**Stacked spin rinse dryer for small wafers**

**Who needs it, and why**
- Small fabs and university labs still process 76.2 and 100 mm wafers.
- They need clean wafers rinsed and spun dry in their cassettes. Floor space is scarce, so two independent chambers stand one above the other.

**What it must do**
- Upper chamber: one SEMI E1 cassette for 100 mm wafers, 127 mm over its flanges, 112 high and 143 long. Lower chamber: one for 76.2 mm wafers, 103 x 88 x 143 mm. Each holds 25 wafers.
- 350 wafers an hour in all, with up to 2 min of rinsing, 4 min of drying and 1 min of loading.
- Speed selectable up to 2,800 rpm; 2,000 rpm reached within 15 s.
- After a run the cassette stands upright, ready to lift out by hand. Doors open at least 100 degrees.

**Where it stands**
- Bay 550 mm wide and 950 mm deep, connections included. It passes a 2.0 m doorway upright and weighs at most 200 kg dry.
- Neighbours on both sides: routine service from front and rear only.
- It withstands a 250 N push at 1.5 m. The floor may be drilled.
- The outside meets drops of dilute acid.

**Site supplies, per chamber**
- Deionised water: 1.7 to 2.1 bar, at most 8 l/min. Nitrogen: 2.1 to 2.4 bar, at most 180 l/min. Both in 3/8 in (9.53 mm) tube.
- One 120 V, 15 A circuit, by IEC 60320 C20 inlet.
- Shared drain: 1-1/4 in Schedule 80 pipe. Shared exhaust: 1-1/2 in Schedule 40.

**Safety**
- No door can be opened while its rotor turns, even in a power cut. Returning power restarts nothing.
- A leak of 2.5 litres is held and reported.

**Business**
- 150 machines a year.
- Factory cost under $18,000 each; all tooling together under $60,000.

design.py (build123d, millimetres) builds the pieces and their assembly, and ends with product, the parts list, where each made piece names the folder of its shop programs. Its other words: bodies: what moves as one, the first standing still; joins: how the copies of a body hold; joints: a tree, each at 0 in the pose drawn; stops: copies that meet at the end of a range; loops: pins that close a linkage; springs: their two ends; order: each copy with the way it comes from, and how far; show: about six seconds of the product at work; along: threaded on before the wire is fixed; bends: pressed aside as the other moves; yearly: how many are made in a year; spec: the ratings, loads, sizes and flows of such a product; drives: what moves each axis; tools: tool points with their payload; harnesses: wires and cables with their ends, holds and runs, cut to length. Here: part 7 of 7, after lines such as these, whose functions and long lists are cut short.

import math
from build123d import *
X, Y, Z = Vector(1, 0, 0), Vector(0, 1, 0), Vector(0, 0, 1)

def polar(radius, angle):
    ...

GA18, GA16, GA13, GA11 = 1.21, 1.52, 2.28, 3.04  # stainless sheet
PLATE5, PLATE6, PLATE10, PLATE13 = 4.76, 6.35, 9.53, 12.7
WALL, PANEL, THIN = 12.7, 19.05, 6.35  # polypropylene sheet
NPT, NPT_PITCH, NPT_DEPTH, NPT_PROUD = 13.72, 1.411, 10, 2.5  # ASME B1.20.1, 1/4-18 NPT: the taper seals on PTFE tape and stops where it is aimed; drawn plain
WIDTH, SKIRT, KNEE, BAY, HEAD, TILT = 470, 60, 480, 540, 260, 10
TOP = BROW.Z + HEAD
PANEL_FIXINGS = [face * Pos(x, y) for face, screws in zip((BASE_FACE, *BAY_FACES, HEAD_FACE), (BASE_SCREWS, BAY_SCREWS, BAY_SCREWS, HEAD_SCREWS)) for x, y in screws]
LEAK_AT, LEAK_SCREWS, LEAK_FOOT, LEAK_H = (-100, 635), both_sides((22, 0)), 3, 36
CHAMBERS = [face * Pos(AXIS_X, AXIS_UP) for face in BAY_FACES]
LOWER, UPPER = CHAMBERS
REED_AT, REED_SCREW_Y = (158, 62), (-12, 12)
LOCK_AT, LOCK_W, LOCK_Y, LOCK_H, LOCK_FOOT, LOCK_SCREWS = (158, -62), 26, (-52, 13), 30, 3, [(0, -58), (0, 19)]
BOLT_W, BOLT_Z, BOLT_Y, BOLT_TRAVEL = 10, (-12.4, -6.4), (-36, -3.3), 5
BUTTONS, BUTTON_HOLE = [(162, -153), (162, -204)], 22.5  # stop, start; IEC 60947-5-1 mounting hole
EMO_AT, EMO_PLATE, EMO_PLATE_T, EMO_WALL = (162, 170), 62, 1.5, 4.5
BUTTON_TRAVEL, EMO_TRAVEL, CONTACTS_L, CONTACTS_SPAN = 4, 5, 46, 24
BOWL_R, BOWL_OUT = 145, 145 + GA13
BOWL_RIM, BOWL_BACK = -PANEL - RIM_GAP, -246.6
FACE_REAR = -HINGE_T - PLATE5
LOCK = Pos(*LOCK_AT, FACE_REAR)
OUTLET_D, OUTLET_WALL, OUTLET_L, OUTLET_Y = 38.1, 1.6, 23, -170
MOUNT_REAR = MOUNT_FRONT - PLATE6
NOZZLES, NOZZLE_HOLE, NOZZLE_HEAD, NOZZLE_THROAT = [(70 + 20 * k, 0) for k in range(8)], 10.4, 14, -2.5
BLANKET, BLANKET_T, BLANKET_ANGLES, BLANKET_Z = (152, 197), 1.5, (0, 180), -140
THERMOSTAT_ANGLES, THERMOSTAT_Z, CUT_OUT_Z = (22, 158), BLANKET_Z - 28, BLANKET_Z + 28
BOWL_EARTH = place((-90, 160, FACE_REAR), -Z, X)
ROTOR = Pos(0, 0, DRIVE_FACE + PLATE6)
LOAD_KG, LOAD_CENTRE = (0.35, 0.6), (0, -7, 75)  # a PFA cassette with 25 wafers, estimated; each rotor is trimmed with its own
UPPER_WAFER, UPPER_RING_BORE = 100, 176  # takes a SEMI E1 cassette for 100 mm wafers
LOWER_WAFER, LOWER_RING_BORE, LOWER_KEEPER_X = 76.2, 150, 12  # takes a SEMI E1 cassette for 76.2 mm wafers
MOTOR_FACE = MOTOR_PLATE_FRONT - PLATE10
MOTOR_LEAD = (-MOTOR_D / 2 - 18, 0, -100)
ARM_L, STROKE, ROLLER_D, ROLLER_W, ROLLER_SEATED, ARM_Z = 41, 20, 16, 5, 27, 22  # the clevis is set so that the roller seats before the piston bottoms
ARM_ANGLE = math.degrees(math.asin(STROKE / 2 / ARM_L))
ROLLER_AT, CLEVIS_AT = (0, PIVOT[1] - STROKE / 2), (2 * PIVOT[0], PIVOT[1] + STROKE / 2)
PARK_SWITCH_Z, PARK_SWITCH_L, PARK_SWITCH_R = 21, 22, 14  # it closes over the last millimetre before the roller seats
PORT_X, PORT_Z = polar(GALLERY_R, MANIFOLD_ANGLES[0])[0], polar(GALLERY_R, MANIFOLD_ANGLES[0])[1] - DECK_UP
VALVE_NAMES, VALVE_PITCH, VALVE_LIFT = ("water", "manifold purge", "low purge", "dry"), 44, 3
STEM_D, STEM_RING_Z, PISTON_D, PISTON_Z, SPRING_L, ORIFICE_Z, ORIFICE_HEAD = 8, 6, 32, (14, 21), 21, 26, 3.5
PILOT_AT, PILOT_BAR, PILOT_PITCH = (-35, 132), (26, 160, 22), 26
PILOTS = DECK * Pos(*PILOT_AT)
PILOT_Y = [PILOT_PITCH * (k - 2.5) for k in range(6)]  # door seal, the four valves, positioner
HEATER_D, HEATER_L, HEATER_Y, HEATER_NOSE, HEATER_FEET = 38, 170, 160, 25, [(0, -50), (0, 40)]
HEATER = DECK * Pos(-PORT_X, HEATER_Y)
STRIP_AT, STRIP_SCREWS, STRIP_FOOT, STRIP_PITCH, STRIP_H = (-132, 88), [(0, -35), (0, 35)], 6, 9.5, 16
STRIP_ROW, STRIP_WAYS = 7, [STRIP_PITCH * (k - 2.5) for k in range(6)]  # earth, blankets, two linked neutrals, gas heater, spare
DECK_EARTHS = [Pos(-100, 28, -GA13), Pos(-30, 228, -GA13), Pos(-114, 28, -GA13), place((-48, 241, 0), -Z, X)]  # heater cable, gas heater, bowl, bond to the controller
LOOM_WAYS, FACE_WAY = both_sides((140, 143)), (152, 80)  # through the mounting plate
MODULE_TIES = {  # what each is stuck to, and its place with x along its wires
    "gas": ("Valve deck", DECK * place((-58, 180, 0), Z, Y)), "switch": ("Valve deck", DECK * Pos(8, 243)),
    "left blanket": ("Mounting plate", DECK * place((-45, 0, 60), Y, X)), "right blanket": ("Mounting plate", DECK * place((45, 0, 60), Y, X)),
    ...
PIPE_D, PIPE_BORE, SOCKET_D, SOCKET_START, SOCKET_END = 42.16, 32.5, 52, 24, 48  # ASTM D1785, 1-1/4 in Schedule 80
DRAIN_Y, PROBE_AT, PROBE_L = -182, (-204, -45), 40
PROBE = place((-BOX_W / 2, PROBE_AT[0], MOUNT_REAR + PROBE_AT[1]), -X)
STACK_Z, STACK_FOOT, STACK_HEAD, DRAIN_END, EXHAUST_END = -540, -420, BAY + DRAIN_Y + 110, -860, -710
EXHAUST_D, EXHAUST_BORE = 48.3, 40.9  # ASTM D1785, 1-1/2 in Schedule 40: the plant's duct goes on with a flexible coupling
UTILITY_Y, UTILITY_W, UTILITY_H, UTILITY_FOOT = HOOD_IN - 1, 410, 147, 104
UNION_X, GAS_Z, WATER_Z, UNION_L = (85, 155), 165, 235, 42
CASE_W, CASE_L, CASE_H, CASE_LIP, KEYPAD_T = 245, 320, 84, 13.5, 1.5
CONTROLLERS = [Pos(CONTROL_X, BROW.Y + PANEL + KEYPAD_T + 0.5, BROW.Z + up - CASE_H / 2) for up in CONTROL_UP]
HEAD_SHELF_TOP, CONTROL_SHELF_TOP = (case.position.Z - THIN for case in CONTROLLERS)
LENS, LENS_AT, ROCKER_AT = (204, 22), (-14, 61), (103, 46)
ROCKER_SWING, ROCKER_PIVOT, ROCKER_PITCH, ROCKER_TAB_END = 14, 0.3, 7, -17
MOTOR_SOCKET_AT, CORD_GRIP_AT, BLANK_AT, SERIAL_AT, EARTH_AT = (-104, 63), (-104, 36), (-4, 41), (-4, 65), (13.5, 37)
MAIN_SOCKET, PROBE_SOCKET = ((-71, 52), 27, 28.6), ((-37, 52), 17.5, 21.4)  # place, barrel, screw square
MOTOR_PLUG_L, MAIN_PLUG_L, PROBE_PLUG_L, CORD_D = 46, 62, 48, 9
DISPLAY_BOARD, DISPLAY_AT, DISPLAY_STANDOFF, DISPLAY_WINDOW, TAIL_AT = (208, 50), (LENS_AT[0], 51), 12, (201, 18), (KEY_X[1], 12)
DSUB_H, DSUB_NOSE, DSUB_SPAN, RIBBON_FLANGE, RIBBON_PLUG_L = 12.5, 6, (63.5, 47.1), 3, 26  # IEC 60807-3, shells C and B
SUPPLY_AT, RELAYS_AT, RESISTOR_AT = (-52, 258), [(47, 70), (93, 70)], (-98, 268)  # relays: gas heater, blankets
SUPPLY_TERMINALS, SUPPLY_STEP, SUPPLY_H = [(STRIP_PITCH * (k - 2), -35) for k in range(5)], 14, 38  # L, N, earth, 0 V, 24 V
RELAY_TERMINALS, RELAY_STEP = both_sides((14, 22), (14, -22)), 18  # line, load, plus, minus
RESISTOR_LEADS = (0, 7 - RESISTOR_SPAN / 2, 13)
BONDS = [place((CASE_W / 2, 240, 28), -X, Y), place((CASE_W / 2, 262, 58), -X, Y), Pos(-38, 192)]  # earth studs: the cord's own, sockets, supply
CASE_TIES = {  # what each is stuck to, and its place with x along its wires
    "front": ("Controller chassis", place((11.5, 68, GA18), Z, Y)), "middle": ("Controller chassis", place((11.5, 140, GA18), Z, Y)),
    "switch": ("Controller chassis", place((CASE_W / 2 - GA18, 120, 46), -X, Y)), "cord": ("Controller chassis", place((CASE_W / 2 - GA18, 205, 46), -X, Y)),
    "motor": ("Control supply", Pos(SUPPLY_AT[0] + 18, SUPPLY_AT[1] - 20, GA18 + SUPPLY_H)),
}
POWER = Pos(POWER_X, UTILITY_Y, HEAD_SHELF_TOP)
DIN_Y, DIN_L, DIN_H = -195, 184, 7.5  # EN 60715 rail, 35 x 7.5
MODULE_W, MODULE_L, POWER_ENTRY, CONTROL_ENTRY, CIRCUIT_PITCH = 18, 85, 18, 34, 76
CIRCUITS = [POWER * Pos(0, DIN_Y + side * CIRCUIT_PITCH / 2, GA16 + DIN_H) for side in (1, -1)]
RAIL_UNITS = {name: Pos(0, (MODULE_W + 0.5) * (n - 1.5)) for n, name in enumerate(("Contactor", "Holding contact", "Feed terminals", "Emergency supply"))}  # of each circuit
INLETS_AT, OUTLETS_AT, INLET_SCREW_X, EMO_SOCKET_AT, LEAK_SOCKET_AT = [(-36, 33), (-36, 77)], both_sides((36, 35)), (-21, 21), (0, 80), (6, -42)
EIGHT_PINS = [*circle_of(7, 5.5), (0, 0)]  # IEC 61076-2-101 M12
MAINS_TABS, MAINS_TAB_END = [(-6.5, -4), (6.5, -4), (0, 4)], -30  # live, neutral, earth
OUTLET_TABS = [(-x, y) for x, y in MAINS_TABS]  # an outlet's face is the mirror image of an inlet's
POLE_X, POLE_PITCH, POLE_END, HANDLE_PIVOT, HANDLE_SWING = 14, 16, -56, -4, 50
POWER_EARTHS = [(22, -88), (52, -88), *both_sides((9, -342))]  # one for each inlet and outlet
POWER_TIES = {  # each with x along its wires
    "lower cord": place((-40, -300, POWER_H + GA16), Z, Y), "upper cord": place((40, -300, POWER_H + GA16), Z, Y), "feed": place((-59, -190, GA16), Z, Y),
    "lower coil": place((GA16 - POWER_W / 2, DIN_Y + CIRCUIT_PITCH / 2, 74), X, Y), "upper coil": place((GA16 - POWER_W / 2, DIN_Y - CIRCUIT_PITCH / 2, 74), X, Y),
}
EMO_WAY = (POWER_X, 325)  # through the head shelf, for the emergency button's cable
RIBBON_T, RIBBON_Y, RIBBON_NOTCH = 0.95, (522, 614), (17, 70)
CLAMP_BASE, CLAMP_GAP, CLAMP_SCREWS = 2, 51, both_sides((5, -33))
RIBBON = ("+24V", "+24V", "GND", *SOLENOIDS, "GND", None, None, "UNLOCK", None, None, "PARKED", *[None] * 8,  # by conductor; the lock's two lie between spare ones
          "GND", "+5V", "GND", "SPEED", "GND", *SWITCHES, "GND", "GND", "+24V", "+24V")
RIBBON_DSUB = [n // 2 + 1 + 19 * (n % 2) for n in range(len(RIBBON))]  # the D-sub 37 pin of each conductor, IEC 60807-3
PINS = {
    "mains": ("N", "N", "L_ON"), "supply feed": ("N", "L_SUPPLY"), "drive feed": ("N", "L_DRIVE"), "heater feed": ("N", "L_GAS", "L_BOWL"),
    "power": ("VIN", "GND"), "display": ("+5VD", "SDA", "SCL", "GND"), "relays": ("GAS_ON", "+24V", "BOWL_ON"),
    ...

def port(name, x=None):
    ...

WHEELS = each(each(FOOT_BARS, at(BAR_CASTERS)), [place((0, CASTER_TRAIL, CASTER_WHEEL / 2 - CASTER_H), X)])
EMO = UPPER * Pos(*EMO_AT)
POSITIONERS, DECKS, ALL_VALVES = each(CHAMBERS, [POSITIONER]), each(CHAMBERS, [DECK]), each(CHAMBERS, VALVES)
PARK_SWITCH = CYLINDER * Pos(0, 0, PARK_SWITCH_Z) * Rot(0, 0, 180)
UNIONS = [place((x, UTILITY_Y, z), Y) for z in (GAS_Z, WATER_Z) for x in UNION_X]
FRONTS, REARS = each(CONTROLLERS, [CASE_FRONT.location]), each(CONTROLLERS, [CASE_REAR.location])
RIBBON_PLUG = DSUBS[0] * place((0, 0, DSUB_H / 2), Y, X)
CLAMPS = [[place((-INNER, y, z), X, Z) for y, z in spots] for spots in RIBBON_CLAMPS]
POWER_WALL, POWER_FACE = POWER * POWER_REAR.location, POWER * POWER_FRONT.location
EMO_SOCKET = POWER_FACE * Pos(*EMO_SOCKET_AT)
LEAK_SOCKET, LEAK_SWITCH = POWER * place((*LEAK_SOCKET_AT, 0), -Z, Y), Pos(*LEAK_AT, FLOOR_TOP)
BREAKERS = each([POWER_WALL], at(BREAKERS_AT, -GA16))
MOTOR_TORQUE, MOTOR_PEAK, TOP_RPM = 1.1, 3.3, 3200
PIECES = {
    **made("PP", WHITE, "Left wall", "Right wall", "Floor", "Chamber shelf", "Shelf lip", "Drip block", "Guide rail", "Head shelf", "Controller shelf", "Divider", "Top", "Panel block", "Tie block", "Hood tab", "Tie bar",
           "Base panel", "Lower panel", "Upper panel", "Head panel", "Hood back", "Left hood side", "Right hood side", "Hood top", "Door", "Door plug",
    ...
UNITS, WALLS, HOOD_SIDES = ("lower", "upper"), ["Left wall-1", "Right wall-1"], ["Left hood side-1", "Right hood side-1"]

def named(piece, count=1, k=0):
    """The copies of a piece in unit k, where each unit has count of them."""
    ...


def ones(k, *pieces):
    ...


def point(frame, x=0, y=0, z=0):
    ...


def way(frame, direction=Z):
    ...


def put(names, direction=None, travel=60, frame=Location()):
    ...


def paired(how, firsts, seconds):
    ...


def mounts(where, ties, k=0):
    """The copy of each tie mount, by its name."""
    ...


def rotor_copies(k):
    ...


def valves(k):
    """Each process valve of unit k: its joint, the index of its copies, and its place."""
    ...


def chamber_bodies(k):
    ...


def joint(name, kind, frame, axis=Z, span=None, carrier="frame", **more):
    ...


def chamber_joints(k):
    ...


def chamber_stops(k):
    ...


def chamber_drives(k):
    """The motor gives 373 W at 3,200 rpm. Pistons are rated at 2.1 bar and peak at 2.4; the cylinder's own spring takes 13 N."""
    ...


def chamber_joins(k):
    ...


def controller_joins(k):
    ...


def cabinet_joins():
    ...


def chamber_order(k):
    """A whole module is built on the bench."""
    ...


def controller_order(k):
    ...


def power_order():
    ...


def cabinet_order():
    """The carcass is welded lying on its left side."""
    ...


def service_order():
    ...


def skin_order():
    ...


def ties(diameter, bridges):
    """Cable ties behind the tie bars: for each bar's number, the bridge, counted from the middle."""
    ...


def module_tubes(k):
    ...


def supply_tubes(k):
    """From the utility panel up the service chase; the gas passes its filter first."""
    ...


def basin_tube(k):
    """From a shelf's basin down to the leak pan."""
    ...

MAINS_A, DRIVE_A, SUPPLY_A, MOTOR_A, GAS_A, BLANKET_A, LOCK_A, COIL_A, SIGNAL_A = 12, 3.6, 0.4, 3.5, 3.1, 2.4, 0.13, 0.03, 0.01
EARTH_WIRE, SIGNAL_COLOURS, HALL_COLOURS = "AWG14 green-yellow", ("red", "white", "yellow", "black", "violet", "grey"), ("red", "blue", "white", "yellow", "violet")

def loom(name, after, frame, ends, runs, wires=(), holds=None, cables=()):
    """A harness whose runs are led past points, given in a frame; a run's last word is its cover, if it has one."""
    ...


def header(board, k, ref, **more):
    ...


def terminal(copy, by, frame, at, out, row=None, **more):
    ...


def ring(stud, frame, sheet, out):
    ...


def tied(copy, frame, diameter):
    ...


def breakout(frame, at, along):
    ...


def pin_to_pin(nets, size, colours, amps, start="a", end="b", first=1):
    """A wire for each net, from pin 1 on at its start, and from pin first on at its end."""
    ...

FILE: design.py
def controller_looms(k):
    case, title, bench, ties = CONTROLLERS[k], UNITS[k].title(), f"Blanking plug-{k + 1}", mounts("Case", CASE_TIES, k)
    (supply, resistor, rocker, keypad, grip), studs = ones(k, "Control supply", "Brake resistor", "Power switch", "Keypad", "Cord grip"), named("Inner earth stud", 3, k)

    def inner(name, *parts, **more):
        return loom(f"{title} {name}", bench, case, *parts, **more)

    def hold(name, diameter):
        return tied(ties[name], case * CASE_TIES[name][1], diameter)

    def coded(board, ref, **more):
        return header(board, k, ref, amps=16, keyed="coding pins", **more)

    def supply_forks(*ways):
        step, screws = case * Pos(*SUPPLY_AT, GA18 + SUPPLY_STEP), [Vector(SUPPLY_TERMINALS[n]) for n in ways]
        return terminal(supply, "fork M3", step, (screws[0] + screws[-1]) / 2, -Y, Z, pins={str(n): point(step, *screw) for n, screw in enumerate(screws, 1)})

    def relay_fork(relay, screw):
        x, y = RELAY_TERMINALS[screw]
        return terminal(named("Heater relay", 2, k)[relay], "fork M4", case * Pos(*RELAYS_AT[relay], GA18), (x, y, RELAY_STEP), Y * math.copysign(1, y), Z)

    def socket(name, by, at, depth):
        return terminal(f"{name} socket-{k + 1}", by, REARS[k], (*at, -depth), -Z)

    cord_tie = mounts("Power", POWER_TIES)[f"{UNITS[k]} cord"]
    cord_way = [point(POWER, *spot) for spot in ([(-36, -455, 80), (-40, -405, 122)], [(36, -455, 80), (40, -405, 122)])[k]]
    arch = [point(POWER, *spot) for spot in ([(-45, -215, 140), (-78, -150, 125), (-84, -148, 70), (-108, -195, 44)], [(40, -215, 135), (-20, -135, 175), (-100, -165, 170)])[k]]
    return [
        inner("mains cord",
              {"plug": terminal(f"Mains outlet-{k + 1}", "C19", POWER_FACE, (*OUTLETS_AT[k], 3), Z, X, after="Motor plug-2", keyed="a sleeve with the chamber's name"),
               "strip": {"by": "strip", **breakout(REARS[k], (*CORD_GRIP_AT, -35), -Z)}, "earth": ring(studs[0], case * BONDS[0], GA18, -Y),
               "switch": terminal(rocker, "spade 4.8", FRONTS[k], (*ROCKER_AT, KEYPAD_T + ROCKER_TAB_END), -Z, Y, pitch=ROCKER_PITCH), "fuses": coded("Fuse", "J1", fitted_in_place=True)},
              [["plug", 250, *cord_way, "lid", (350, 390)[k], *arch, "grip", 35, "strip"], ["strip", 60, (110, 262, 44), (114, 246, 50), "earth"], ["strip", 85, (105, 245, 40), "cord", 88, "front", 100, "switch"],
               ["cord", 88, "fuses"]],
              [["L", "strip.1", "switch.1", "2.5 mm2 brown", MAINS_A], ["N", "strip.2", "fuses.2", "2.5 mm2 blue", MAINS_A], ["PE", "strip.3", "earth.1", "2.5 mm2 green-yellow"],
               ["L_ON", "switch.2", "fuses.3", "AWG14 black", MAINS_A], ["N", "fuses.1", "switch.3", "AWG14 blue", SIGNAL_A]],
              {"lid": {**tied(cord_tie, POWER * POWER_TIES[f"{UNITS[k]} cord"], CORD_D), "after": "Motor plug-2"}, "grip": {"by": grip, **breakout(REARS[k], CORD_GRIP_AT, Z)},
               "cord": hold("cord", 6), "front": hold("switch", 6)},
              [{"kind": "3x2.5 cable", "d": CORD_D, "from": "plug", "to": "strip", "cores": [["L", "1", "1", "brown", MAINS_A], ["N", "2", "2", "blue", MAINS_A], ["PE", "3", "3", "green-yellow", 0]]}]),
        inner("drive feed", {"a": coded("Fuse", "J2"), "b": coded("Motor", "J1")}, [["a", 100, (35, 120, 50), (-4, 100, 50), "b", "twisted"]],
              pin_to_pin(PINS["drive feed"], "AWG18", ("blue", "brown"), DRIVE_A)),
        inner("supply feed", {"a": coded("Fuse", "J3"), "b": supply_forks(1, 0)}, [["a", 200, (52, 132, 54), (-30, 182, 54), (-64, 194, 30), "b", "sleeve"]],
              pin_to_pin(PINS["supply feed"], "AWG18", ("blue", "brown"), SUPPLY_A)),
        inner("supply earth", {"a": supply_forks(2), "b": ring(studs[2], case * BONDS[2], GA18, -X)}, [["a", 32, "b"]], [["PE", "a.1", "b.1", "AWG18 green-yellow"]]),
        inner("24 V lead", {"a": header("Processor", k, "J3"), "b": supply_forks(4, 3)}, [["a", 65, (-18, 200, 38), (-34, 196, 26), "b", "twisted"]],
              pin_to_pin(PINS["power"], "AWG20", ("red", "black"), 1.5)),
        inner("heater loom",
              {"fuses": coded("Fuse", "J4"), "gas in": relay_fork(0, 1), "gas out": relay_fork(0, 0), "bowl in": relay_fork(1, 0), "bowl out": relay_fork(1, 1),
               "socket": socket("Chamber", "lead", MAIN_SOCKET[0], 14 + GA18), "earth": ring(studs[1], case * BONDS[1], GA18, X)},
              [["socket", 45, "rear"], ["rear", 70, (92, 285, 50), "earth"], ["rear", 110, "front", "braid"], ["front", 52, (81, 130, 48), "fuses"],
               ["fuses", 56, (72, 115, 44), (62, 111, 30), "gas in"], ["fuses", 73, (82, 117, 42), (79, 110, 30), "bowl in"],
               ["front", 110, (55, 114, 62), (34, 110, 34), "gas out"], ["front", 90, (102, 120, 48), (107, 112, 28), "bowl out"]],
              [["L_GAS", "fuses.2", "gas in.1", "AWG18 brown", GAS_A], ["L_BOWL", "fuses.3", "bowl in.1", "AWG18 black", 2 * BLANKET_A],
               ["GAS_HEAT", "gas out.1", "socket.1", "AWG18 brown", GAS_A], ["BOWL_HEAT", "bowl out.1", "socket.2", "AWG18 black", 2 * BLANKET_A],
               ["N", "fuses.1", "socket.3", "AWG16 blue", GAS_A + 2 * BLANKET_A], ["PE", "earth.1", "socket.4", "AWG16 green-yellow"]],
              {"front": breakout(case, (76, 158, 56), Y), "rear": breakout(case, (71, 262, 52), Y)}),
        inner("motor loom",
              {"phases": coded("Motor", "J2"), "halls": header("Motor", k, "J4"), "socket": socket("Motor", "lead", MOTOR_SOCKET_AT, 14), "earth": ring(studs[1], case * BONDS[1], GA18, -X)},
              [["phases", 120, (-86, 186, 54), (-70, 228, 52), "tie", "twisted"], ["tie", 155, (50, 238, 66), "fork", "braid"],
               ["halls", 110, (-59, 180, 50), (-58, 222, 52), "tie", "sleeve"], ["fork", 36, "socket"], ["fork", 70, (104, 236, 62), "earth"]],
              [*pin_to_pin(PINS["phases"], "AWG18", ("brown", "black", "grey"), MOTOR_A, "phases", "socket"), ["PE", "earth.1", "socket.4", "AWG18 green-yellow"],
               *pin_to_pin(PINS["halls"], "AWG24", HALL_COLOURS, COIL_A, "halls", "socket", 5)],
              {"tie": hold("motor", 7), "fork": breakout(case, (100, 272, 66), Y)}),
        inner("brake leads", {"a": coded("Motor", "J3"), "b": terminal(resistor, "lead", case * Pos(*RESISTOR_AT, GA18), RESISTOR_LEADS, -Y)},
              [["a", 125, (-88, 158, 46), (-106, 180, 38), (-100, 215, 18), "b"]], pin_to_pin(PINS["brake"], "AWG18 PTFE", ("white", "white"), 1)),
        inner("signal loom",
              {"a": header("Processor", k, "J4"), "b": header("Display", k, "J1"), "relays": header("Processor", k, "J6"),
               "gas plus": relay_fork(0, 2), "gas minus": relay_fork(0, 3), "bowl plus": relay_fork(1, 2), "bowl minus": relay_fork(1, 3)},
              [["a", 75, (8, 178, 30), "middle"], ["middle", 78, "front", "braid"], ["front", 95, (0, 40, 24), (-28, 42, 33), "b"], ["relays", 90, (38, 181, 30), (14, 170, 16), "middle"],
               ["front", 70, (16, 30, 12), (30, 27, 18), "gas plus"], ["front", 105, (16, 28, 8), (50, 24, 14), "gas minus"], ["gas plus", 64, (42, 23, 21), (70, 23, 21), "bowl plus"],
               ["front", 155, (18, 26, 5), (70, 20, 8), (100, 24, 16), "bowl minus"]],
              [*pin_to_pin(PINS["display"], "AWG24", SIGNAL_COLOURS, 0.5), ["GAS_ON", "relays.1", "gas minus.1", "AWG22 orange", SIGNAL_A], ["+24V", "relays.2", "gas plus.1", "AWG22 red", COIL_A],
               ["+24V", "gas plus.1", "bowl plus.1", "AWG22 red", SIGNAL_A], ["BOWL_ON", "relays.3", "bowl minus.1", "AWG22 violet", SIGNAL_A]],
              {"middle": hold("middle", 6), "front": hold("front", 6)}),
        inner("drive link", {"a": header("Processor", k, "J5"), "b": header("Motor", k, "J5")}, [["a", 95, (20, 184, 40), (-2, 150, 40), "b"]], pin_to_pin(PINS["drive"], "AWG24", SIGNAL_COLOURS, SIGNAL_A)),
        inner("probe leads", {"a": header("Processor", k, "J7"), "b": socket("Probe", "lead", PROBE_SOCKET[0], 14 + GA18)}, [["a", 50, "b", "twisted"]],
              pin_to_pin(PINS["probe"], "AWG24", ("white", "black", "red", "blue"), 0.001)),
        inner("keypad tail", {"a": terminal(keypad, "lead", FRONTS[k], TAIL_AT, -Z, X), "b": header("Display", k, "J2")}, [["a", 24, "b"]],
              cables=[{"kind": "FFC 6-way 1.0 pitch", "from": "a", "to": "b", "amps": 0.001}]),
    ]


def module_looms(k):
    chamber, deck, title, bench, ties = CHAMBERS[k], DECKS[k], UNITS[k].title(), f"Hinge screw-{4 * k + 4}", mounts("Module", MODULE_TIES, k)
    studs, (stop, start) = named("Deck earth stud", len(DECK_EARTHS), k), ones(k, "Button contacts", "Start contacts")

    def hold(name, diameter):
        return tied(ties[name], chamber * MODULE_TIES[name][1], diameter)

    def strip(*ways, row=1):
        y = STRIP_AT[1] + (STRIP_WAYS[ways[0]] + STRIP_WAYS[ways[-1]]) / 2
        return terminal(f"Terminal strip-{k + 1}", "spring", deck, (STRIP_AT[0] + row * STRIP_ROW, y, STRIP_H), Z, Y, pitch=STRIP_PITCH)

    def switch(name, by, **more):
        return terminal(f"{name.capitalize()} pressure switch-{k + 1}", by, chamber * port(f"{name} switch"), (0, 0, 44), Z, X, **more)

    def round_bowl(side, radius, angle, z):
        x, y = polar(radius, angle)
        return point(chamber, side * x, y, z)

    def blanket(n, route, holds):
        """Its leads are threaded through the mounting plate to the terminal strip, one of them by way of thermostat and cut-out, on fully insulated flags."""
        name, side = (("right", 1), ("left", -1))[n]
        thermostat, patch = (chamber * Rot(0, 0, THERMOSTAT_ANGLES[n] + side * more) for more in (0, 5))
        return loom(f"{title} {name} blanket leads", bench, deck,
                    {"strip": strip(1, 2, row=1 - n), "blanket": terminal(f"Blanket heater-{2 * k + n + 1}", "lead", patch, (BOWL_OUT + BLANKET_T, 0, BLANKET_Z - 60), X),
                     **{end: terminal(f"{piece}-{2 * k + n + 1}", "flag 6.3", thermostat, (BOWL_OUT + BLANKET_T + 14, side * 3.2, z), Y * side, Z, pitch=10)
                        for end, piece, z in (("thermostat", "Thermostat", THERMOSTAT_Z), ("cut-out", "Thermal cut-out", CUT_OUT_Z))}},
                    [["strip", *route, "fork", "sleeve"], ["fork", 85, round_bowl(side, 172, 35, -175), "thermostat"], ["fork", 130, round_bowl(side, 172, 38, -140), "cut-out"], ["fork", 65, "blanket"]],
                    [["BOWL_HEAT", "strip.1", "thermostat.1", "AWG20 silicone black", BLANKET_A], ["N", "strip.2", "blanket.2", "AWG20 silicone blue", BLANKET_A],
                     [f"{name.upper()}_CALL", "thermostat.2", "cut-out.1", "AWG20 silicone grey", BLANKET_A], [f"{name.upper()}_BLANKET", "cut-out.2", "blanket.1", "AWG20 silicone white", BLANKET_A]],
                    {**holds, "fork": {"at": round_bowl(side, 180, 39, -215), "along": way(chamber)}})

    coils = {f"coil {n + 1}": terminal(copy, "lead", chamber * PILOTS, (0, y, PILOT_BAR[2] + 38), Z) for n, (copy, y) in enumerate(zip(named("Solenoid valve", 6, k), PILOT_Y))}
    forks = {f"fork {n + 1}": breakout(chamber * PILOTS, (0, y + 16, 76), Y) for n, y in enumerate(PILOT_Y) if n}
    face = {"start.1": "red", "start.2": "white", "stop.1": "red", "stop.2": "black", "door switch.1": "red", "lock.2": "violet", "lock.3": "blue", "lock.4": "orange",
            "start.3": "yellow", "start.4": "brown"}
    return [
        blanket(0, [155, (-122, 62, 32), (-110, 18, 48), (-82, 8, 60), "left tie", 94, "right tie", 175, (110, 12, 60), (136, 12, 44), (140, -10, 39)],
                {"left tie": hold("left blanket", 5), "right tie": hold("right blanket", 5)}),
        blanket(1, [150, (-128, 62, 32), (-137, 6, 35), (-138, -10, 35)], {}),
        loom(f"{title} deck earth", bench, deck, {"a": strip(0), "b": ring(studs[0], deck * DECK_EARTHS[0], GA13, Y)}, [["a", 57, (-116, 62, 22), (-102, 52, 6), "b"]], [["PE", "a.1", "b.1", "AWG16 green-yellow"]]),
        loom(f"{title} bowl earth", bench, deck, {"a": ring(studs[2], deck * DECK_EARTHS[2], GA13, -X), "b": ring(f"Bowl earth stud-{k + 1}", chamber * BOWL_EARTH, 0, -X)},
             [["a", 325, (-150, 28, 22), (-146, 10, 44), (-141, -8, 47), point(chamber, -134, 156, -140), "b"]], [["PE", "a.1", "b.1", "AWG16 green-yellow"]]),
        loom(f"{title} gas heater loom", bench, deck,
             {"strip": strip(3, 4), "switch": switch("heater", "lead"), "heater": terminal(f"Gas heater-{k + 1}", "lead", chamber * HEATER, (0, HEATER_L / 2, PORT_Z), Y),
              "earth": ring(studs[1], deck * DECK_EARTHS[1], GA13, -X)},
             [["strip", 135, (-118, 102, 26), (-100, 128, 10), (-66, 152, 6), "tie", 36, "fork", "sleeve"], ["fork", 105, (-62, 255, 12), (-76, 268, 32), "heater"], ["heater", 90, (-70, 262, 42), (-56, 240, 14), "earth"],
              ["fork", 90, (-45, 241, 6), "rear tie", 135, (42, 256, 18), (56, 295, 38), (72, 308, 40), "switch", "sleeve"]],
             [["GAS_HEAT", "strip.2", "switch.1", "AWG18 silicone brown", GAS_A], ["GAS_FLOWING", "switch.2", "heater.1", "AWG18 silicone white", GAS_A],
              ["N", "strip.1", "heater.2", "AWG18 silicone blue", GAS_A], ["PE", "heater.3", "earth.1", "AWG18 silicone green-yellow"]],
             {"tie": hold("gas", 5), "fork": breakout(deck, (-58, 215, 6), Y), "rear tie": hold("switch", 5)}),
        loom(f"{title} valve loom", bench, deck, {"plug": header("Interface", k, "J2"), **coils, "switch": switch("supply", "spade 6.3", pitch=10)},
             [["coil 1", 55, (-35, 80, 76), "fork 2"], *[[f"coil {n}", 25, f"fork {n}"] for n in range(2, 7)], *[[f"fork {n}", PILOT_PITCH, f"fork {n + 1}"] for n in range(2, 6)],
              ["fork 6", 180, (-52, 242, 76), (-88, 246, 74), (-108, 222, 68), (-111, 203, 48), "plug", "braid"], ["switch", 120, (-12, 218, 18), (-15, 211, 45), (-18, 192, 72), "fork 6"]],
             [[net, f"plug.{n + 1}", f"{[*coils, 'switch'][n // 2]}.{n % 2 + 1}", f"AWG22 PTFE {('red', 'white')[n % 2]}", COIL_A] for n, net in enumerate(PINS["valves"])], forks),
        loom(f"{title} face loom", bench, deck,
             {"plug": header("Interface", k, "J3"), "door switch": terminal(f"Door switch-{k + 1}", "lead", chamber, (*REED_AT, FACE_REAR - 12), -Z),
              "lock": terminal(f"Door lock-{k + 1}", "lead", chamber * LOCK, (6, LOCK_Y[1], -14), Y),
              **{name: terminal(copy, "ferrule", chamber, (*at, FACE_REAR - CONTACTS_L), -Z, X, pitch=CONTACTS_SPAN / ways) for name, copy, at, ways in zip(("stop", "start"), (stop, start), BUTTONS, (2, 4))}},
             [["plug", 142, (-123, 246, 33), (-116, 264, 10), (-105, 240, -9), "rear", 143, "middle", 180, (130, 190, -9), "front", 360, point(chamber, *FACE_WAY, MOUNT_REAR), point(chamber, 174, 66, -140), point(chamber, 175, 50, -65), "door", "braid"],
              ["door", 108, point(chamber, 174, -40, -63), "buttons", "braid"], ["door", 64, "lock"], ["door", 70, point(chamber, 165, 48, -54), "door switch"],
              ["buttons", 100, point(chamber, 166, -118, -85), point(chamber, 164, -140, -100), "stop"], ["buttons", 160, point(chamber, 174, -122, -84), point(chamber, 170, -175, -108), "start"]],
             [*[[net, f"plug.{n + 1}", end, f"AWG22 PTFE {colour}", SIGNAL_A if n < 6 else LOCK_A] for n, (net, (end, colour)) in enumerate(zip(PINS["face"], face.items()))],
              ["DOOR_SHUT", "door switch.2", "lock.1", "AWG22 PTFE grey", SIGNAL_A]],
             {"rear": hold("under rear", 5.8), "middle": hold("under middle", 5.8), "front": hold("under front", 5.8), "door": hold("door", 5.8), "buttons": hold("buttons", 4.8)}),
        loom(f"{title} sensor lead", bench, deck, {"a": header("Interface", k, "J4"), "b": header("Sensor", k, "J1"),
                                                   "park": terminal(f"Park switch-{k + 1}", "lead", chamber * PARK_SWITCH, (PARK_SWITCH_R, 0, PARK_SWITCH_L / 2), Z)},
             [["a", 125, (-138, 249, 30), (-137, 262, 10), "fork", "sleeve"], ["fork", 75, "b"], ["fork", 150, "park", "sleeve"]],
             [*pin_to_pin(PINS["speed"], "AWG24 PTFE", ("red", "white", "black"), COIL_A), *pin_to_pin(PINS["park"], "AWG24 PTFE", ("brown", "blue"), LOCK_A, "park", "a", 4)],
             {"fork": breakout(chamber, (-110, 45, -495), Y)}),
    ]


def rail_terminals(piece, k, side, height):
    """Two wires into the left (-1) or right (1) end of a unit on the rail."""
    return terminal(f"{piece}-{k + 1}", "ferrule", CIRCUITS[k] * RAIL_UNITS[piece], (side * MODULE_L / 2, 0, height), X * side, Y, pitch=MODULE_W / 2)


def power_looms(k):
    title, side, y = UNITS[k].title(), 2 * k - 1, CIRCUITS[k].position.Y - UTILITY_Y

    def inner(name, *parts):
        return loom(f"{title} {name}", "Emergency supply-2", POWER, *parts)

    def pair(stage):
        return pin_to_pin((f"L{stage}", f"N{stage}"), "AWG14", ("brown", "blue"), MAINS_A)

    def spades(copy, frame, tabs):
        return terminal(copy, "spade 6.3", frame, (0, 0, MAINS_TAB_END), -Z, pins={str(n + 1): point(frame, *tab, MAINS_TAB_END) for n, tab in enumerate(tabs)})

    def poles(column):
        return terminal(f"Breaker-{k + 1}", "spade 6.3", BREAKERS[k], (column * POLE_X, 0, POLE_END), -Z, Y, pitch=POLE_PITCH)

    def earth(n, out):
        return ring(f"Power earth stud-{n + 1}", POWER * Pos(*POWER_EARTHS[n]), GA16, out)

    return [
        inner("inlet wires", {"a": spades(f"Mains inlet-{k + 1}", POWER_WALL * Pos(*INLETS_AT[k]), MAINS_TABS), "b": poles(-1), "earth": earth(k, Y)},
              [["a", 115, (26, -86, INLETS_AT[k][1]), (-8, -100, INLETS_AT[k][1]), "b"], (["a", 51, (30, -58, 20), "earth"], ["a", 105, (52, -60, 60), (54, -62, 16), "earth"])[k]],
              [*pair("_IN"), ["PE", "a.3", "earth.1", EARTH_WIRE]]),
        inner("breaker wires", {"a": poles(1), "b": rail_terminals("Feed terminals", k, -1, POWER_ENTRY)},
              [(["a", 95, "b"], ["a", 155, (-53, -100, 55), (-50, -108, 20), (-57, -140, 8), "tie", 52, (-62, -214, 18), "b"])[k]],
              pair("_ISOLATED"), ({}, {"tie": tied(mounts("Power", POWER_TIES)["feed"], POWER * POWER_TIES["feed"], 6)})[k]),
        inner("contactor wires", {"a": rail_terminals("Feed terminals", k, 1, POWER_ENTRY), "b": rail_terminals("Contactor", k, 1, POWER_ENTRY)}, [["a", 55, (62, y - 9, 27), "b"]], pair("_ISOLATED")),
        inner("fused tap", {"a": rail_terminals("Feed terminals", k, 1, CONTROL_ENTRY), "b": rail_terminals("Emergency supply", k, 1, CONTROL_ENTRY)}, [["a", 36, (61, y + 18, 40), "b"]],
              pin_to_pin(("L_FUSED", "N_FUSED"), "AWG18", ("brown", "blue"), 0.1)),
        inner("outlet wires", {"a": rail_terminals("Contactor", k, -1, POWER_ENTRY), "b": spades(f"Mains outlet-{k + 1}", POWER_FACE * Pos(*OUTLETS_AT[k]), OUTLET_TABS), "earth": earth(k + 2, Y)},
              [(["a", 160, (-62, -198, 33), (-63, -235, 40), (-62, -275, 38), (-44, -300, 38), "b"], ["a", 145, (-58, -272, 18), (-30, -288, 18), (22, -296, 28), "b"])[k], ["b", 65, (side * 24, -306, 26), (side * 10, -316, 8), "earth"]],
              [*pair(""), ["PE", "b.3", "earth.1", EARTH_WIRE]]),
    ]


def emergency_looms():
    """Each contactor's coil is fed through its own contacts of the emergency button and the leak switch, and then its green button or its holding contact. Two like wires in one entry share a twin ferrule."""
    def cores(*stages):
        nets = [f"{name.upper()}_{stage}" for name in UNITS for stage in stages]
        return [{"kind": "4x0.34 cable", "d": 5.2, "from": "a", "to": "b", "cores": [[net, str(n), str(n), colour, 0.09] for n, (net, colour) in enumerate(zip(nets, ("brown", "white", "blue", "black")), 1)]}]

    def circuit(name, first, second):
        return [[f"{name.upper()}_{net}", start, end, f"AWG22 {colour}", 0.09] for net, start, end, colour in (
            ("24V", f"{name} supply.1", f"socket.{first}", "red"), ("CLEAR", f"socket.{second}", f"leak.{first}", "white"), ("READY", f"leak.{second}", f"{name} hold.1", "violet"),
            ("READY", f"{name} hold.1", f"leak.{first + 4}", "violet"), ("HOLD", f"leak.{second + 4}", f"{name} coil.1", "orange"), ("HOLD", f"{name} hold.2", f"{name} coil.1", "orange"),
            ("0V", f"{name} coil.2", f"{name} supply.2", "black"))]

    def outside(name, first, second):
        return [[f"{name.upper()}_{net}", f"a.{pin}", end, f"AWG24 PTFE {colour}", 0.09] for net, pin, end, colour in (
            ("CLEAR", first, f"b.{first}", "white"), ("READY", second, f"b.{second}", "violet"), ("READY>READY", first + 4, f"{name}.1", "yellow"), ("HOLD>HOLD", second + 4, f"{name}.2", "brown"))]

    units, mount = {"supply": "Emergency supply", "hold": "Holding contact", "coil": "Contactor"}, mounts("Power", POWER_TIES)
    ends = {f"{name} {end}": rail_terminals(piece, k, -1, CONTROL_ENTRY) for k, name in enumerate(UNITS) for end, piece in units.items()}
    branches = [[name, length, (-61, DIN_Y + side * CIRCUIT_PITCH / 2 + y, z), f"{name} {end}"] for name, side in zip(UNITS, (1, -1))
                for end, length, y, z in (("supply", 62, 22, 64), ("hold", 60, -16, 60), ("coil", 62, -22, 64))]
    return [
        loom("Contactor coil loom", "Emergency supply-2", POWER,
             {**ends, "socket": terminal("Emergency socket-1", "lead", EMO_SOCKET, (0, 0, -12), -Z),
              "leak": terminal("Leak socket-1", "solder", LEAK_SOCKET, (0, 0, -12), -Z, fitted_in_place=True, pins={str(n): point(LEAK_SOCKET, *cup, -12) for n, cup in enumerate(EIGHT_PINS, 1)})},
             [["socket", 140, (-30, -300, 78), "upper", 78, "lower", 195, (-50, -126, 72), (-14, -106, 58), (0, -75, 55), (5, -48, 42), "leak", "sleeve"], *branches],
             circuit("lower", 1, 2) + circuit("upper", 3, 4),
             {name: tied(mount[f"{name} coil"], POWER * POWER_TIES[f"{name} coil"], 6.5) for name in UNITS}),
        loom("Emergency cable", "Motor plug-2", Pos(*EMO_WAY, HEAD_SHELF_TOP),
             {"a": terminal("Emergency socket-1", "M12 4", EMO_SOCKET, (0, 0, 12), Z), "b": terminal("Emergency contacts-1", "ferrule", EMO, (0, 0, -EMO_WALL - CONTACTS_L), -Z, X, pitch=CONTACTS_SPAN / 4)},
             [["a", 370, (0, 0, 40), (0, 0, -WALL), (10, 10, -110), (22, -40, -160), "b"]], cables=cores("24V", "CLEAR")),
        loom("Leak cable", "Motor plug-2", LEAK_SWITCH,
             {"a": terminal("Leak socket-1", "M12 8", LEAK_SOCKET, (0, 0, 12), Z), "b": terminal("Leak switch-1", "lead", LEAK_SWITCH, (0, 0, LEAK_H), Z),
              **{name: header("Interface", k, "J5") for k, name in enumerate(UNITS)}},
             [["a", 570, "t2", 545, "t1", 285, "b", "sleeve"], ["t2", 325, point(DECKS[0], -100, 290, 60), "lower", "sleeve"],
              ["t2", 585, [58, 715, 1150], [-30, 725, 1320], point(DECKS[1], -100, 290, 60), "upper", "sleeve"]],
             outside("lower", 1, 2) + outside("upper", 3, 4), ties(5.6, {2: 4, 1: -2})),
    ]


def chamber_links(k):
    """The ribbon, and the earth bond between controller and chamber."""
    title, deck, case = UNITS[k].title(), DECKS[k], CONTROLLERS[k]
    ribbon = {"on": f"Signal socket-{k + 1}", "drawn": f"Ribbon plug-{k + 1}", "by": "D-sub 37", "at": point(case * RIBBON_PLUG, z=RIBBON_PLUG_L), "out": way(case, Y), "row": way(case, X)}
    cores = [[net, str(pin), str(n), "grey", COIL_A + LOCK_A if net in ("+24V", "GND", "UNLOCK") else COIL_A] for n, (net, pin) in enumerate(zip(RIBBON, RIBBON_DSUB), 1) if net]
    clamps = {f"c{n}": {"by": f"Ribbon clamp-{k * len(CLAMPS[0]) + n}", **breakout(frame, (0, 0, CLAMP_BASE + RIBBON_T / 2), X)} for n, frame in enumerate(CLAMPS[k], 1)}
    drop = ([385, (5, 572, 1565), (3, 570, 1520), (-50, 545, 1462), (-170, 524, 1445), "c1", 262, "c2", 262, "c3"], [490, (5, 595, 1684), (5, 614, 1610), (-15, 614, 1540), (-150, 614, 1485), "c1"])[k]
    return [
        loom(f"{title} ribbon", "Motor plug-2", Location(), {"a": ribbon, "b": header("Interface", k, "J1", exit=way(deck, -X))}, [["a", *drop, 135, "b"]],
             holds=clamps, cables=[{"kind": "ribbon 37-way", "from": "a", "to": "b", "cores": cores}]),
        loom(f"{title} earth bond", "Motor plug-2", case,
             {"a": ring(f"Earth stud-{k + 1}", REARS[k] * Pos(*EARTH_AT), 0, X), "b": ring(named("Deck earth stud", len(DECK_EARTHS), k)[-1], deck * DECK_EARTHS[-1], GA13, -Y)},
             [(["a", 230, (-32, 345, 36), (-5, 450, 20), "t3", 595, "t2", 285, "b"], ["a", 325, (-32, 345, 36), (-14, 470, -20), "t3", 295, "b"])[k]],
             [["PE", "a.1", "b.1", EARTH_WIRE]], ties(3.5, ({3: -4, 2: -3}, {3: -5})[k])),
    ]

def chamber_cables(k):
    chamber, rear, title = CHAMBERS[k], REARS[k], UNITS[k].title()

    def plug(name, kind, spot, length):
        return {"on": f"{name} socket-{k + 1}", "drawn": f"{name} plug-{k + 1}", "by": kind, "at": point(rear, *spot, length), "out": way(rear)}

    def cable(name, kind, diameter, start, end, cores, bridges, lengths, *points):
        holds = ties(diameter, bridges)
        route = [item for pair in zip(lengths, holds) for item in pair]
        return {"name": f"{title} {name} cable", "after": "Motor plug-2", "ends": {"a": start, "b": end}, "holds": holds, "runs": [["a", *route, lengths[-1], *points, "b"]],
                "cables": [{"kind": kind, "d": diameter, "from": "a", "to": "b", "cores": [[net, str(pin), str(pin), colour, amps] for pin, (net, colour, amps) in enumerate(cores, 1)]}]}

    motor = {"on": f"Motor case-{k + 1}", "by": "lead", "at": point(chamber * Pos(0, 0, MOTOR_FACE), *MOTOR_LEAD), "out": way(chamber, -X)}
    probe = {"on": f"Resistivity probe-{k + 1}", "by": "lead", "at": point(chamber * PROBE, z=PROBE_L), "out": way(chamber * PROBE)}
    row = DECKS[k] * Pos(STRIP_AT[0] - STRIP_ROW, STRIP_AT[1], STRIP_H)
    strip = terminal(f"Terminal strip-{k + 1}", "spring", row, (0, STRIP_WAYS[2]), Z, pins={str(pin): point(row, 0, STRIP_WAYS[n]) for pin, n in enumerate((4, 1, 2, 0), 1)})
    phases = [("U", "brown 0.75 mm2", MOTOR_A), ("V", "black 0.75 mm2", MOTOR_A), ("W", "grey 0.75 mm2", MOTOR_A), ("PE", "green-yellow 0.75 mm2", 0)]
    halls = [(net, colour, COIL_A) for net, colour in zip(PINS["halls"], HALL_COLOURS)]
    heaters = [("GAS_HEAT", "brown", GAS_A), ("BOWL_HEAT", "black", 2 * BLANKET_A), ("N", "blue", GAS_A + 2 * BLANKET_A), ("PE", "green-yellow", 0)]
    cell = [("CELL_A", "white", 0.001), ("CELL_B", "black", 0.001), ("RTD_A", "red", 0.001), ("RTD_B", "blue", 0.001)]
    return [
        cable("motor", "9x0.25 screened cable", 8, plug("Motor", "M17 9", MOTOR_SOCKET_AT, MOTOR_PLUG_L), motor, phases + halls,
              ({3: 3, 2: -4}, {3: 2})[k], ((195, 605, 505), (295, 560))[k], point(chamber, -125, 50, -545)),
        cable("heater", "4x1.0 cable 300 V", 7.5, plug("Chamber", "M23 9", MAIN_SOCKET[0], MAIN_PLUG_L - GA18), strip, heaters,
              ({3: 0, 2: -6}, {3: -1})[k], ((170, 605, 375), (275, 345))[k], point(DECKS[k], -135, 170, 95)),
        cable("probe", "4x0.25 screened cable", 5, plug("Probe", "M12 4", PROBE_SOCKET[0], PROBE_PLUG_L - GA18), probe, cell,
              ({3: -2, 2: -9}, {3: -3})[k], ((180, 605, 725), (280, 770))[k], point(chamber, -150, 0, -570), point(chamber, -140, -150, -440)),
    ]


def chamber_flows(k):
    """Through the valve block: rinse water, the gas that blows the rinse manifold dry, the low purge and the drying gas; and from the trough to the drain."""
    def flow(medium, bar, inlet, outlet, name):
        valve = f"{UNITS[k]} {name} valve"
        return {"of": medium, "bar": bar, "in": point(CHAMBERS[k] * port(inlet), z=-NPT_DEPTH), "out": point(CHAMBERS[k] * port(outlet), z=-NPT_DEPTH),
                "open": {valve: VALVE_LIFT}, "shut": {valve: 0}}

    return [flow("water", 2.4, "water in", "rinse out", "water"), flow("nitrogen", 2.1, "gas in", "rinse out", "manifold purge"),
            flow("nitrogen", 2.1, "gas in", "dry out", "low purge"), flow("nitrogen", 2.1, "gas in", "dry out", "dry"),
            {"of": "water", "bar": 0, "in": point(CHAMBERS[k], 0, OUTLET_Y, BOWL_BACK - PLATE5), "out": point(LOWER, 0, STACK_FOOT, DRAIN_END + 5)}]


def both(function):
    return [item for k in range(2) for item in function(k)]


def move(seconds, steady=False, **joints):
    return {"move": {f"{name} {joint.replace('_', ' ')}": value for name in UNITS for joint, value in joints.items()}, "seconds": seconds, **({"steady": True} if steady else {})}


product = {
    "name": "Double-stack spin rinse dryer",
    "yearly": 150,
    "pieces": PIECES,
    "bodies": {"frame": [], **chamber_bodies(0), **chamber_bodies(1), "emergency off": ["Emergency mushroom-1"],
               **{f"caster {n + 1}": ones(n, "Caster wheel") for n in range(len(WHEELS))}},
    "joins": cabinet_joins() + both(chamber_joins) + both(controller_joins)
    + paired("press", named("Screw cap", len(PANEL_FIXINGS)), [f"{panel} panel-1" for panel in ("Base", "Lower", "Upper", "Head") for _ in range(4)]),
    "joints": both(chamber_joints) + [
        joint("emergency off", "slide", EMO, -Z, [0, EMO_TRAVEL], holds_by=["Emergency body-1", "Emergency mushroom-1"]),
        # The casters also swivel, and the locked feet screw up to set the machine down on them
        *[joint(f"caster {n + 1}", "hinge", wheel) for n, wheel in enumerate(WHEELS)]],
    "stops": both(chamber_stops),
    "bends": [ones(n, "Valve diaphragm", "Valve bonnet") for _, n, _ in both(valves)],  # the poppet rises with the stem, while the bonnet holds the rim down
    "loops": [{"between": [f"{name} arm", f"{name} piston"], "type": "slot", "at": point(frame, *CLEVIS_AT, ARM_Z), "axis": way(frame), "along": way(frame, Vector(polar(1, ARM_ANGLE)))}
              for name, frame in zip(UNITS, POSITIONERS)],
    "springs": [{"copy": f"Valve spring-{n + 1}", "from": [valve, point(frame, z=PISTON_Z[1])], "to": ["frame", point(frame, z=PISTON_Z[1] + SPRING_L)]} for valve, n, frame in both(valves)],
    "drives": both(chamber_drives),
    "tools": [{"on": f"{name.title()} rotor plate-1", "at": point(chamber * ROTOR, *LOAD_CENTRE), "payload_kg": load} for name, chamber, load in zip(UNITS, CHAMBERS, LOAD_KG)],
    "order": cabinet_order()
    + both(lambda k: [chamber_order(k), put([f"@{UNITS[k]} module"], Y, 760), put(named("Cradle washer", 2, k), Z, 20), put(named("Cradle bolt", 2, k), Z, 45),
                      put(named("Shelf washer", 2, k), -Z, 20), put(named("Shelf nut", 2, k), -Z, 20)])
    + service_order() + power_order() + both(controller_order) + skin_order(),
    "harnesses": both(module_tubes) + both(supply_tubes) + [basin_tube(k) for k in range(2)]
    + both(controller_looms) + both(module_looms) + both(power_looms) + emergency_looms() + both(chamber_cables) + both(chamber_links),
    "show": [
        move(0.2, piston=STROKE), move(0.1, lock=BOLT_TRAVEL), move(1.0, door=105), move(0.9, door=0), move(0.2, start=BUTTON_TRAVEL), move(0.3, start=0, piston=0, lock=0),
        move(0.1, water_valve=VALVE_LIFT, low_purge_valve=VALVE_LIFT), move(1.3, steady=True, rotor=720), move(0.1, steady=True, rotor=780, water_valve=0),
        move(0.2, steady=True, rotor=900, manifold_purge_valve=VALVE_LIFT), move(1.3, steady=True, rotor=2160, manifold_purge_valve=0, dry_valve=VALVE_LIFT),
        move(0.3, piston=STROKE, dry_valve=0, low_purge_valve=0), move(0.1, lock=BOLT_TRAVEL), move(0.9, door=105), move(0.8, door=0), move(0.2, piston=0, lock=0)],
    "spec": {"size": [WIDTH, None, round(TOP)], "grams": 165000, "volts": 120, "watts": 2900, "rpm": TOP_RPM, "bar": 2.4, "wafer": UPPER_WAFER, "range_c": [15, 90],
             "meets": ["deionised water", "nitrogen"], "flows": both(chamber_flows),
             "hot": {**dict.fromkeys(named("Blanket heater", 4), 70), **dict.fromkeys(named("Gas heater", 2), 90)},
             "wetted": both(lambda k: ones(k, "Bowl shell", "Bowl back", "Trough", "Window", "Door seal", "Drive plate", "Seal housing", "Valve block", "Drain box", "Chip tray",
                                          "Bowl seal", "Seal collar", "Bowl outlet", "Shaft cap")
                            + named("Spray manifold", 2, k) + named("Nozzle", len(NOZZLES), k) + named("Swirl insert", len(NOZZLES), k) + ones(4 * k, "Valve diaphragm") + sum(rotor_copies(k).values(), [])),
             "loads": [{"joint": f"{name} rotor", "newton_metres": MOTOR_PEAK} for name in UNITS]
             + [{"in": copy, "bar": 2.4} for copy in named("Valve block", 2) + named("Spray manifold", 4)],
             "mates": [[f"Bulkhead union-{n + 1}", "quick coupling 9.53", point(union, z=UNION_L), way(union)] for n, union in enumerate(UNIONS)]
             + [[f"{name.title()} rotor ring-1", f"cassette SEMI E1 {wafer}"] for name, wafer in zip(UNITS, (LOWER_WAFER, UPPER_WAFER))]
             + [["Outlet pipe-1", f"pipe end {PIPE_D}"], ["Exhaust pipe-1", f"pipe end {EXHAUST_D}"]] + [[inlet, "IEC 60320 C20"] for inlet in named("Mains inlet", 2)]},
}
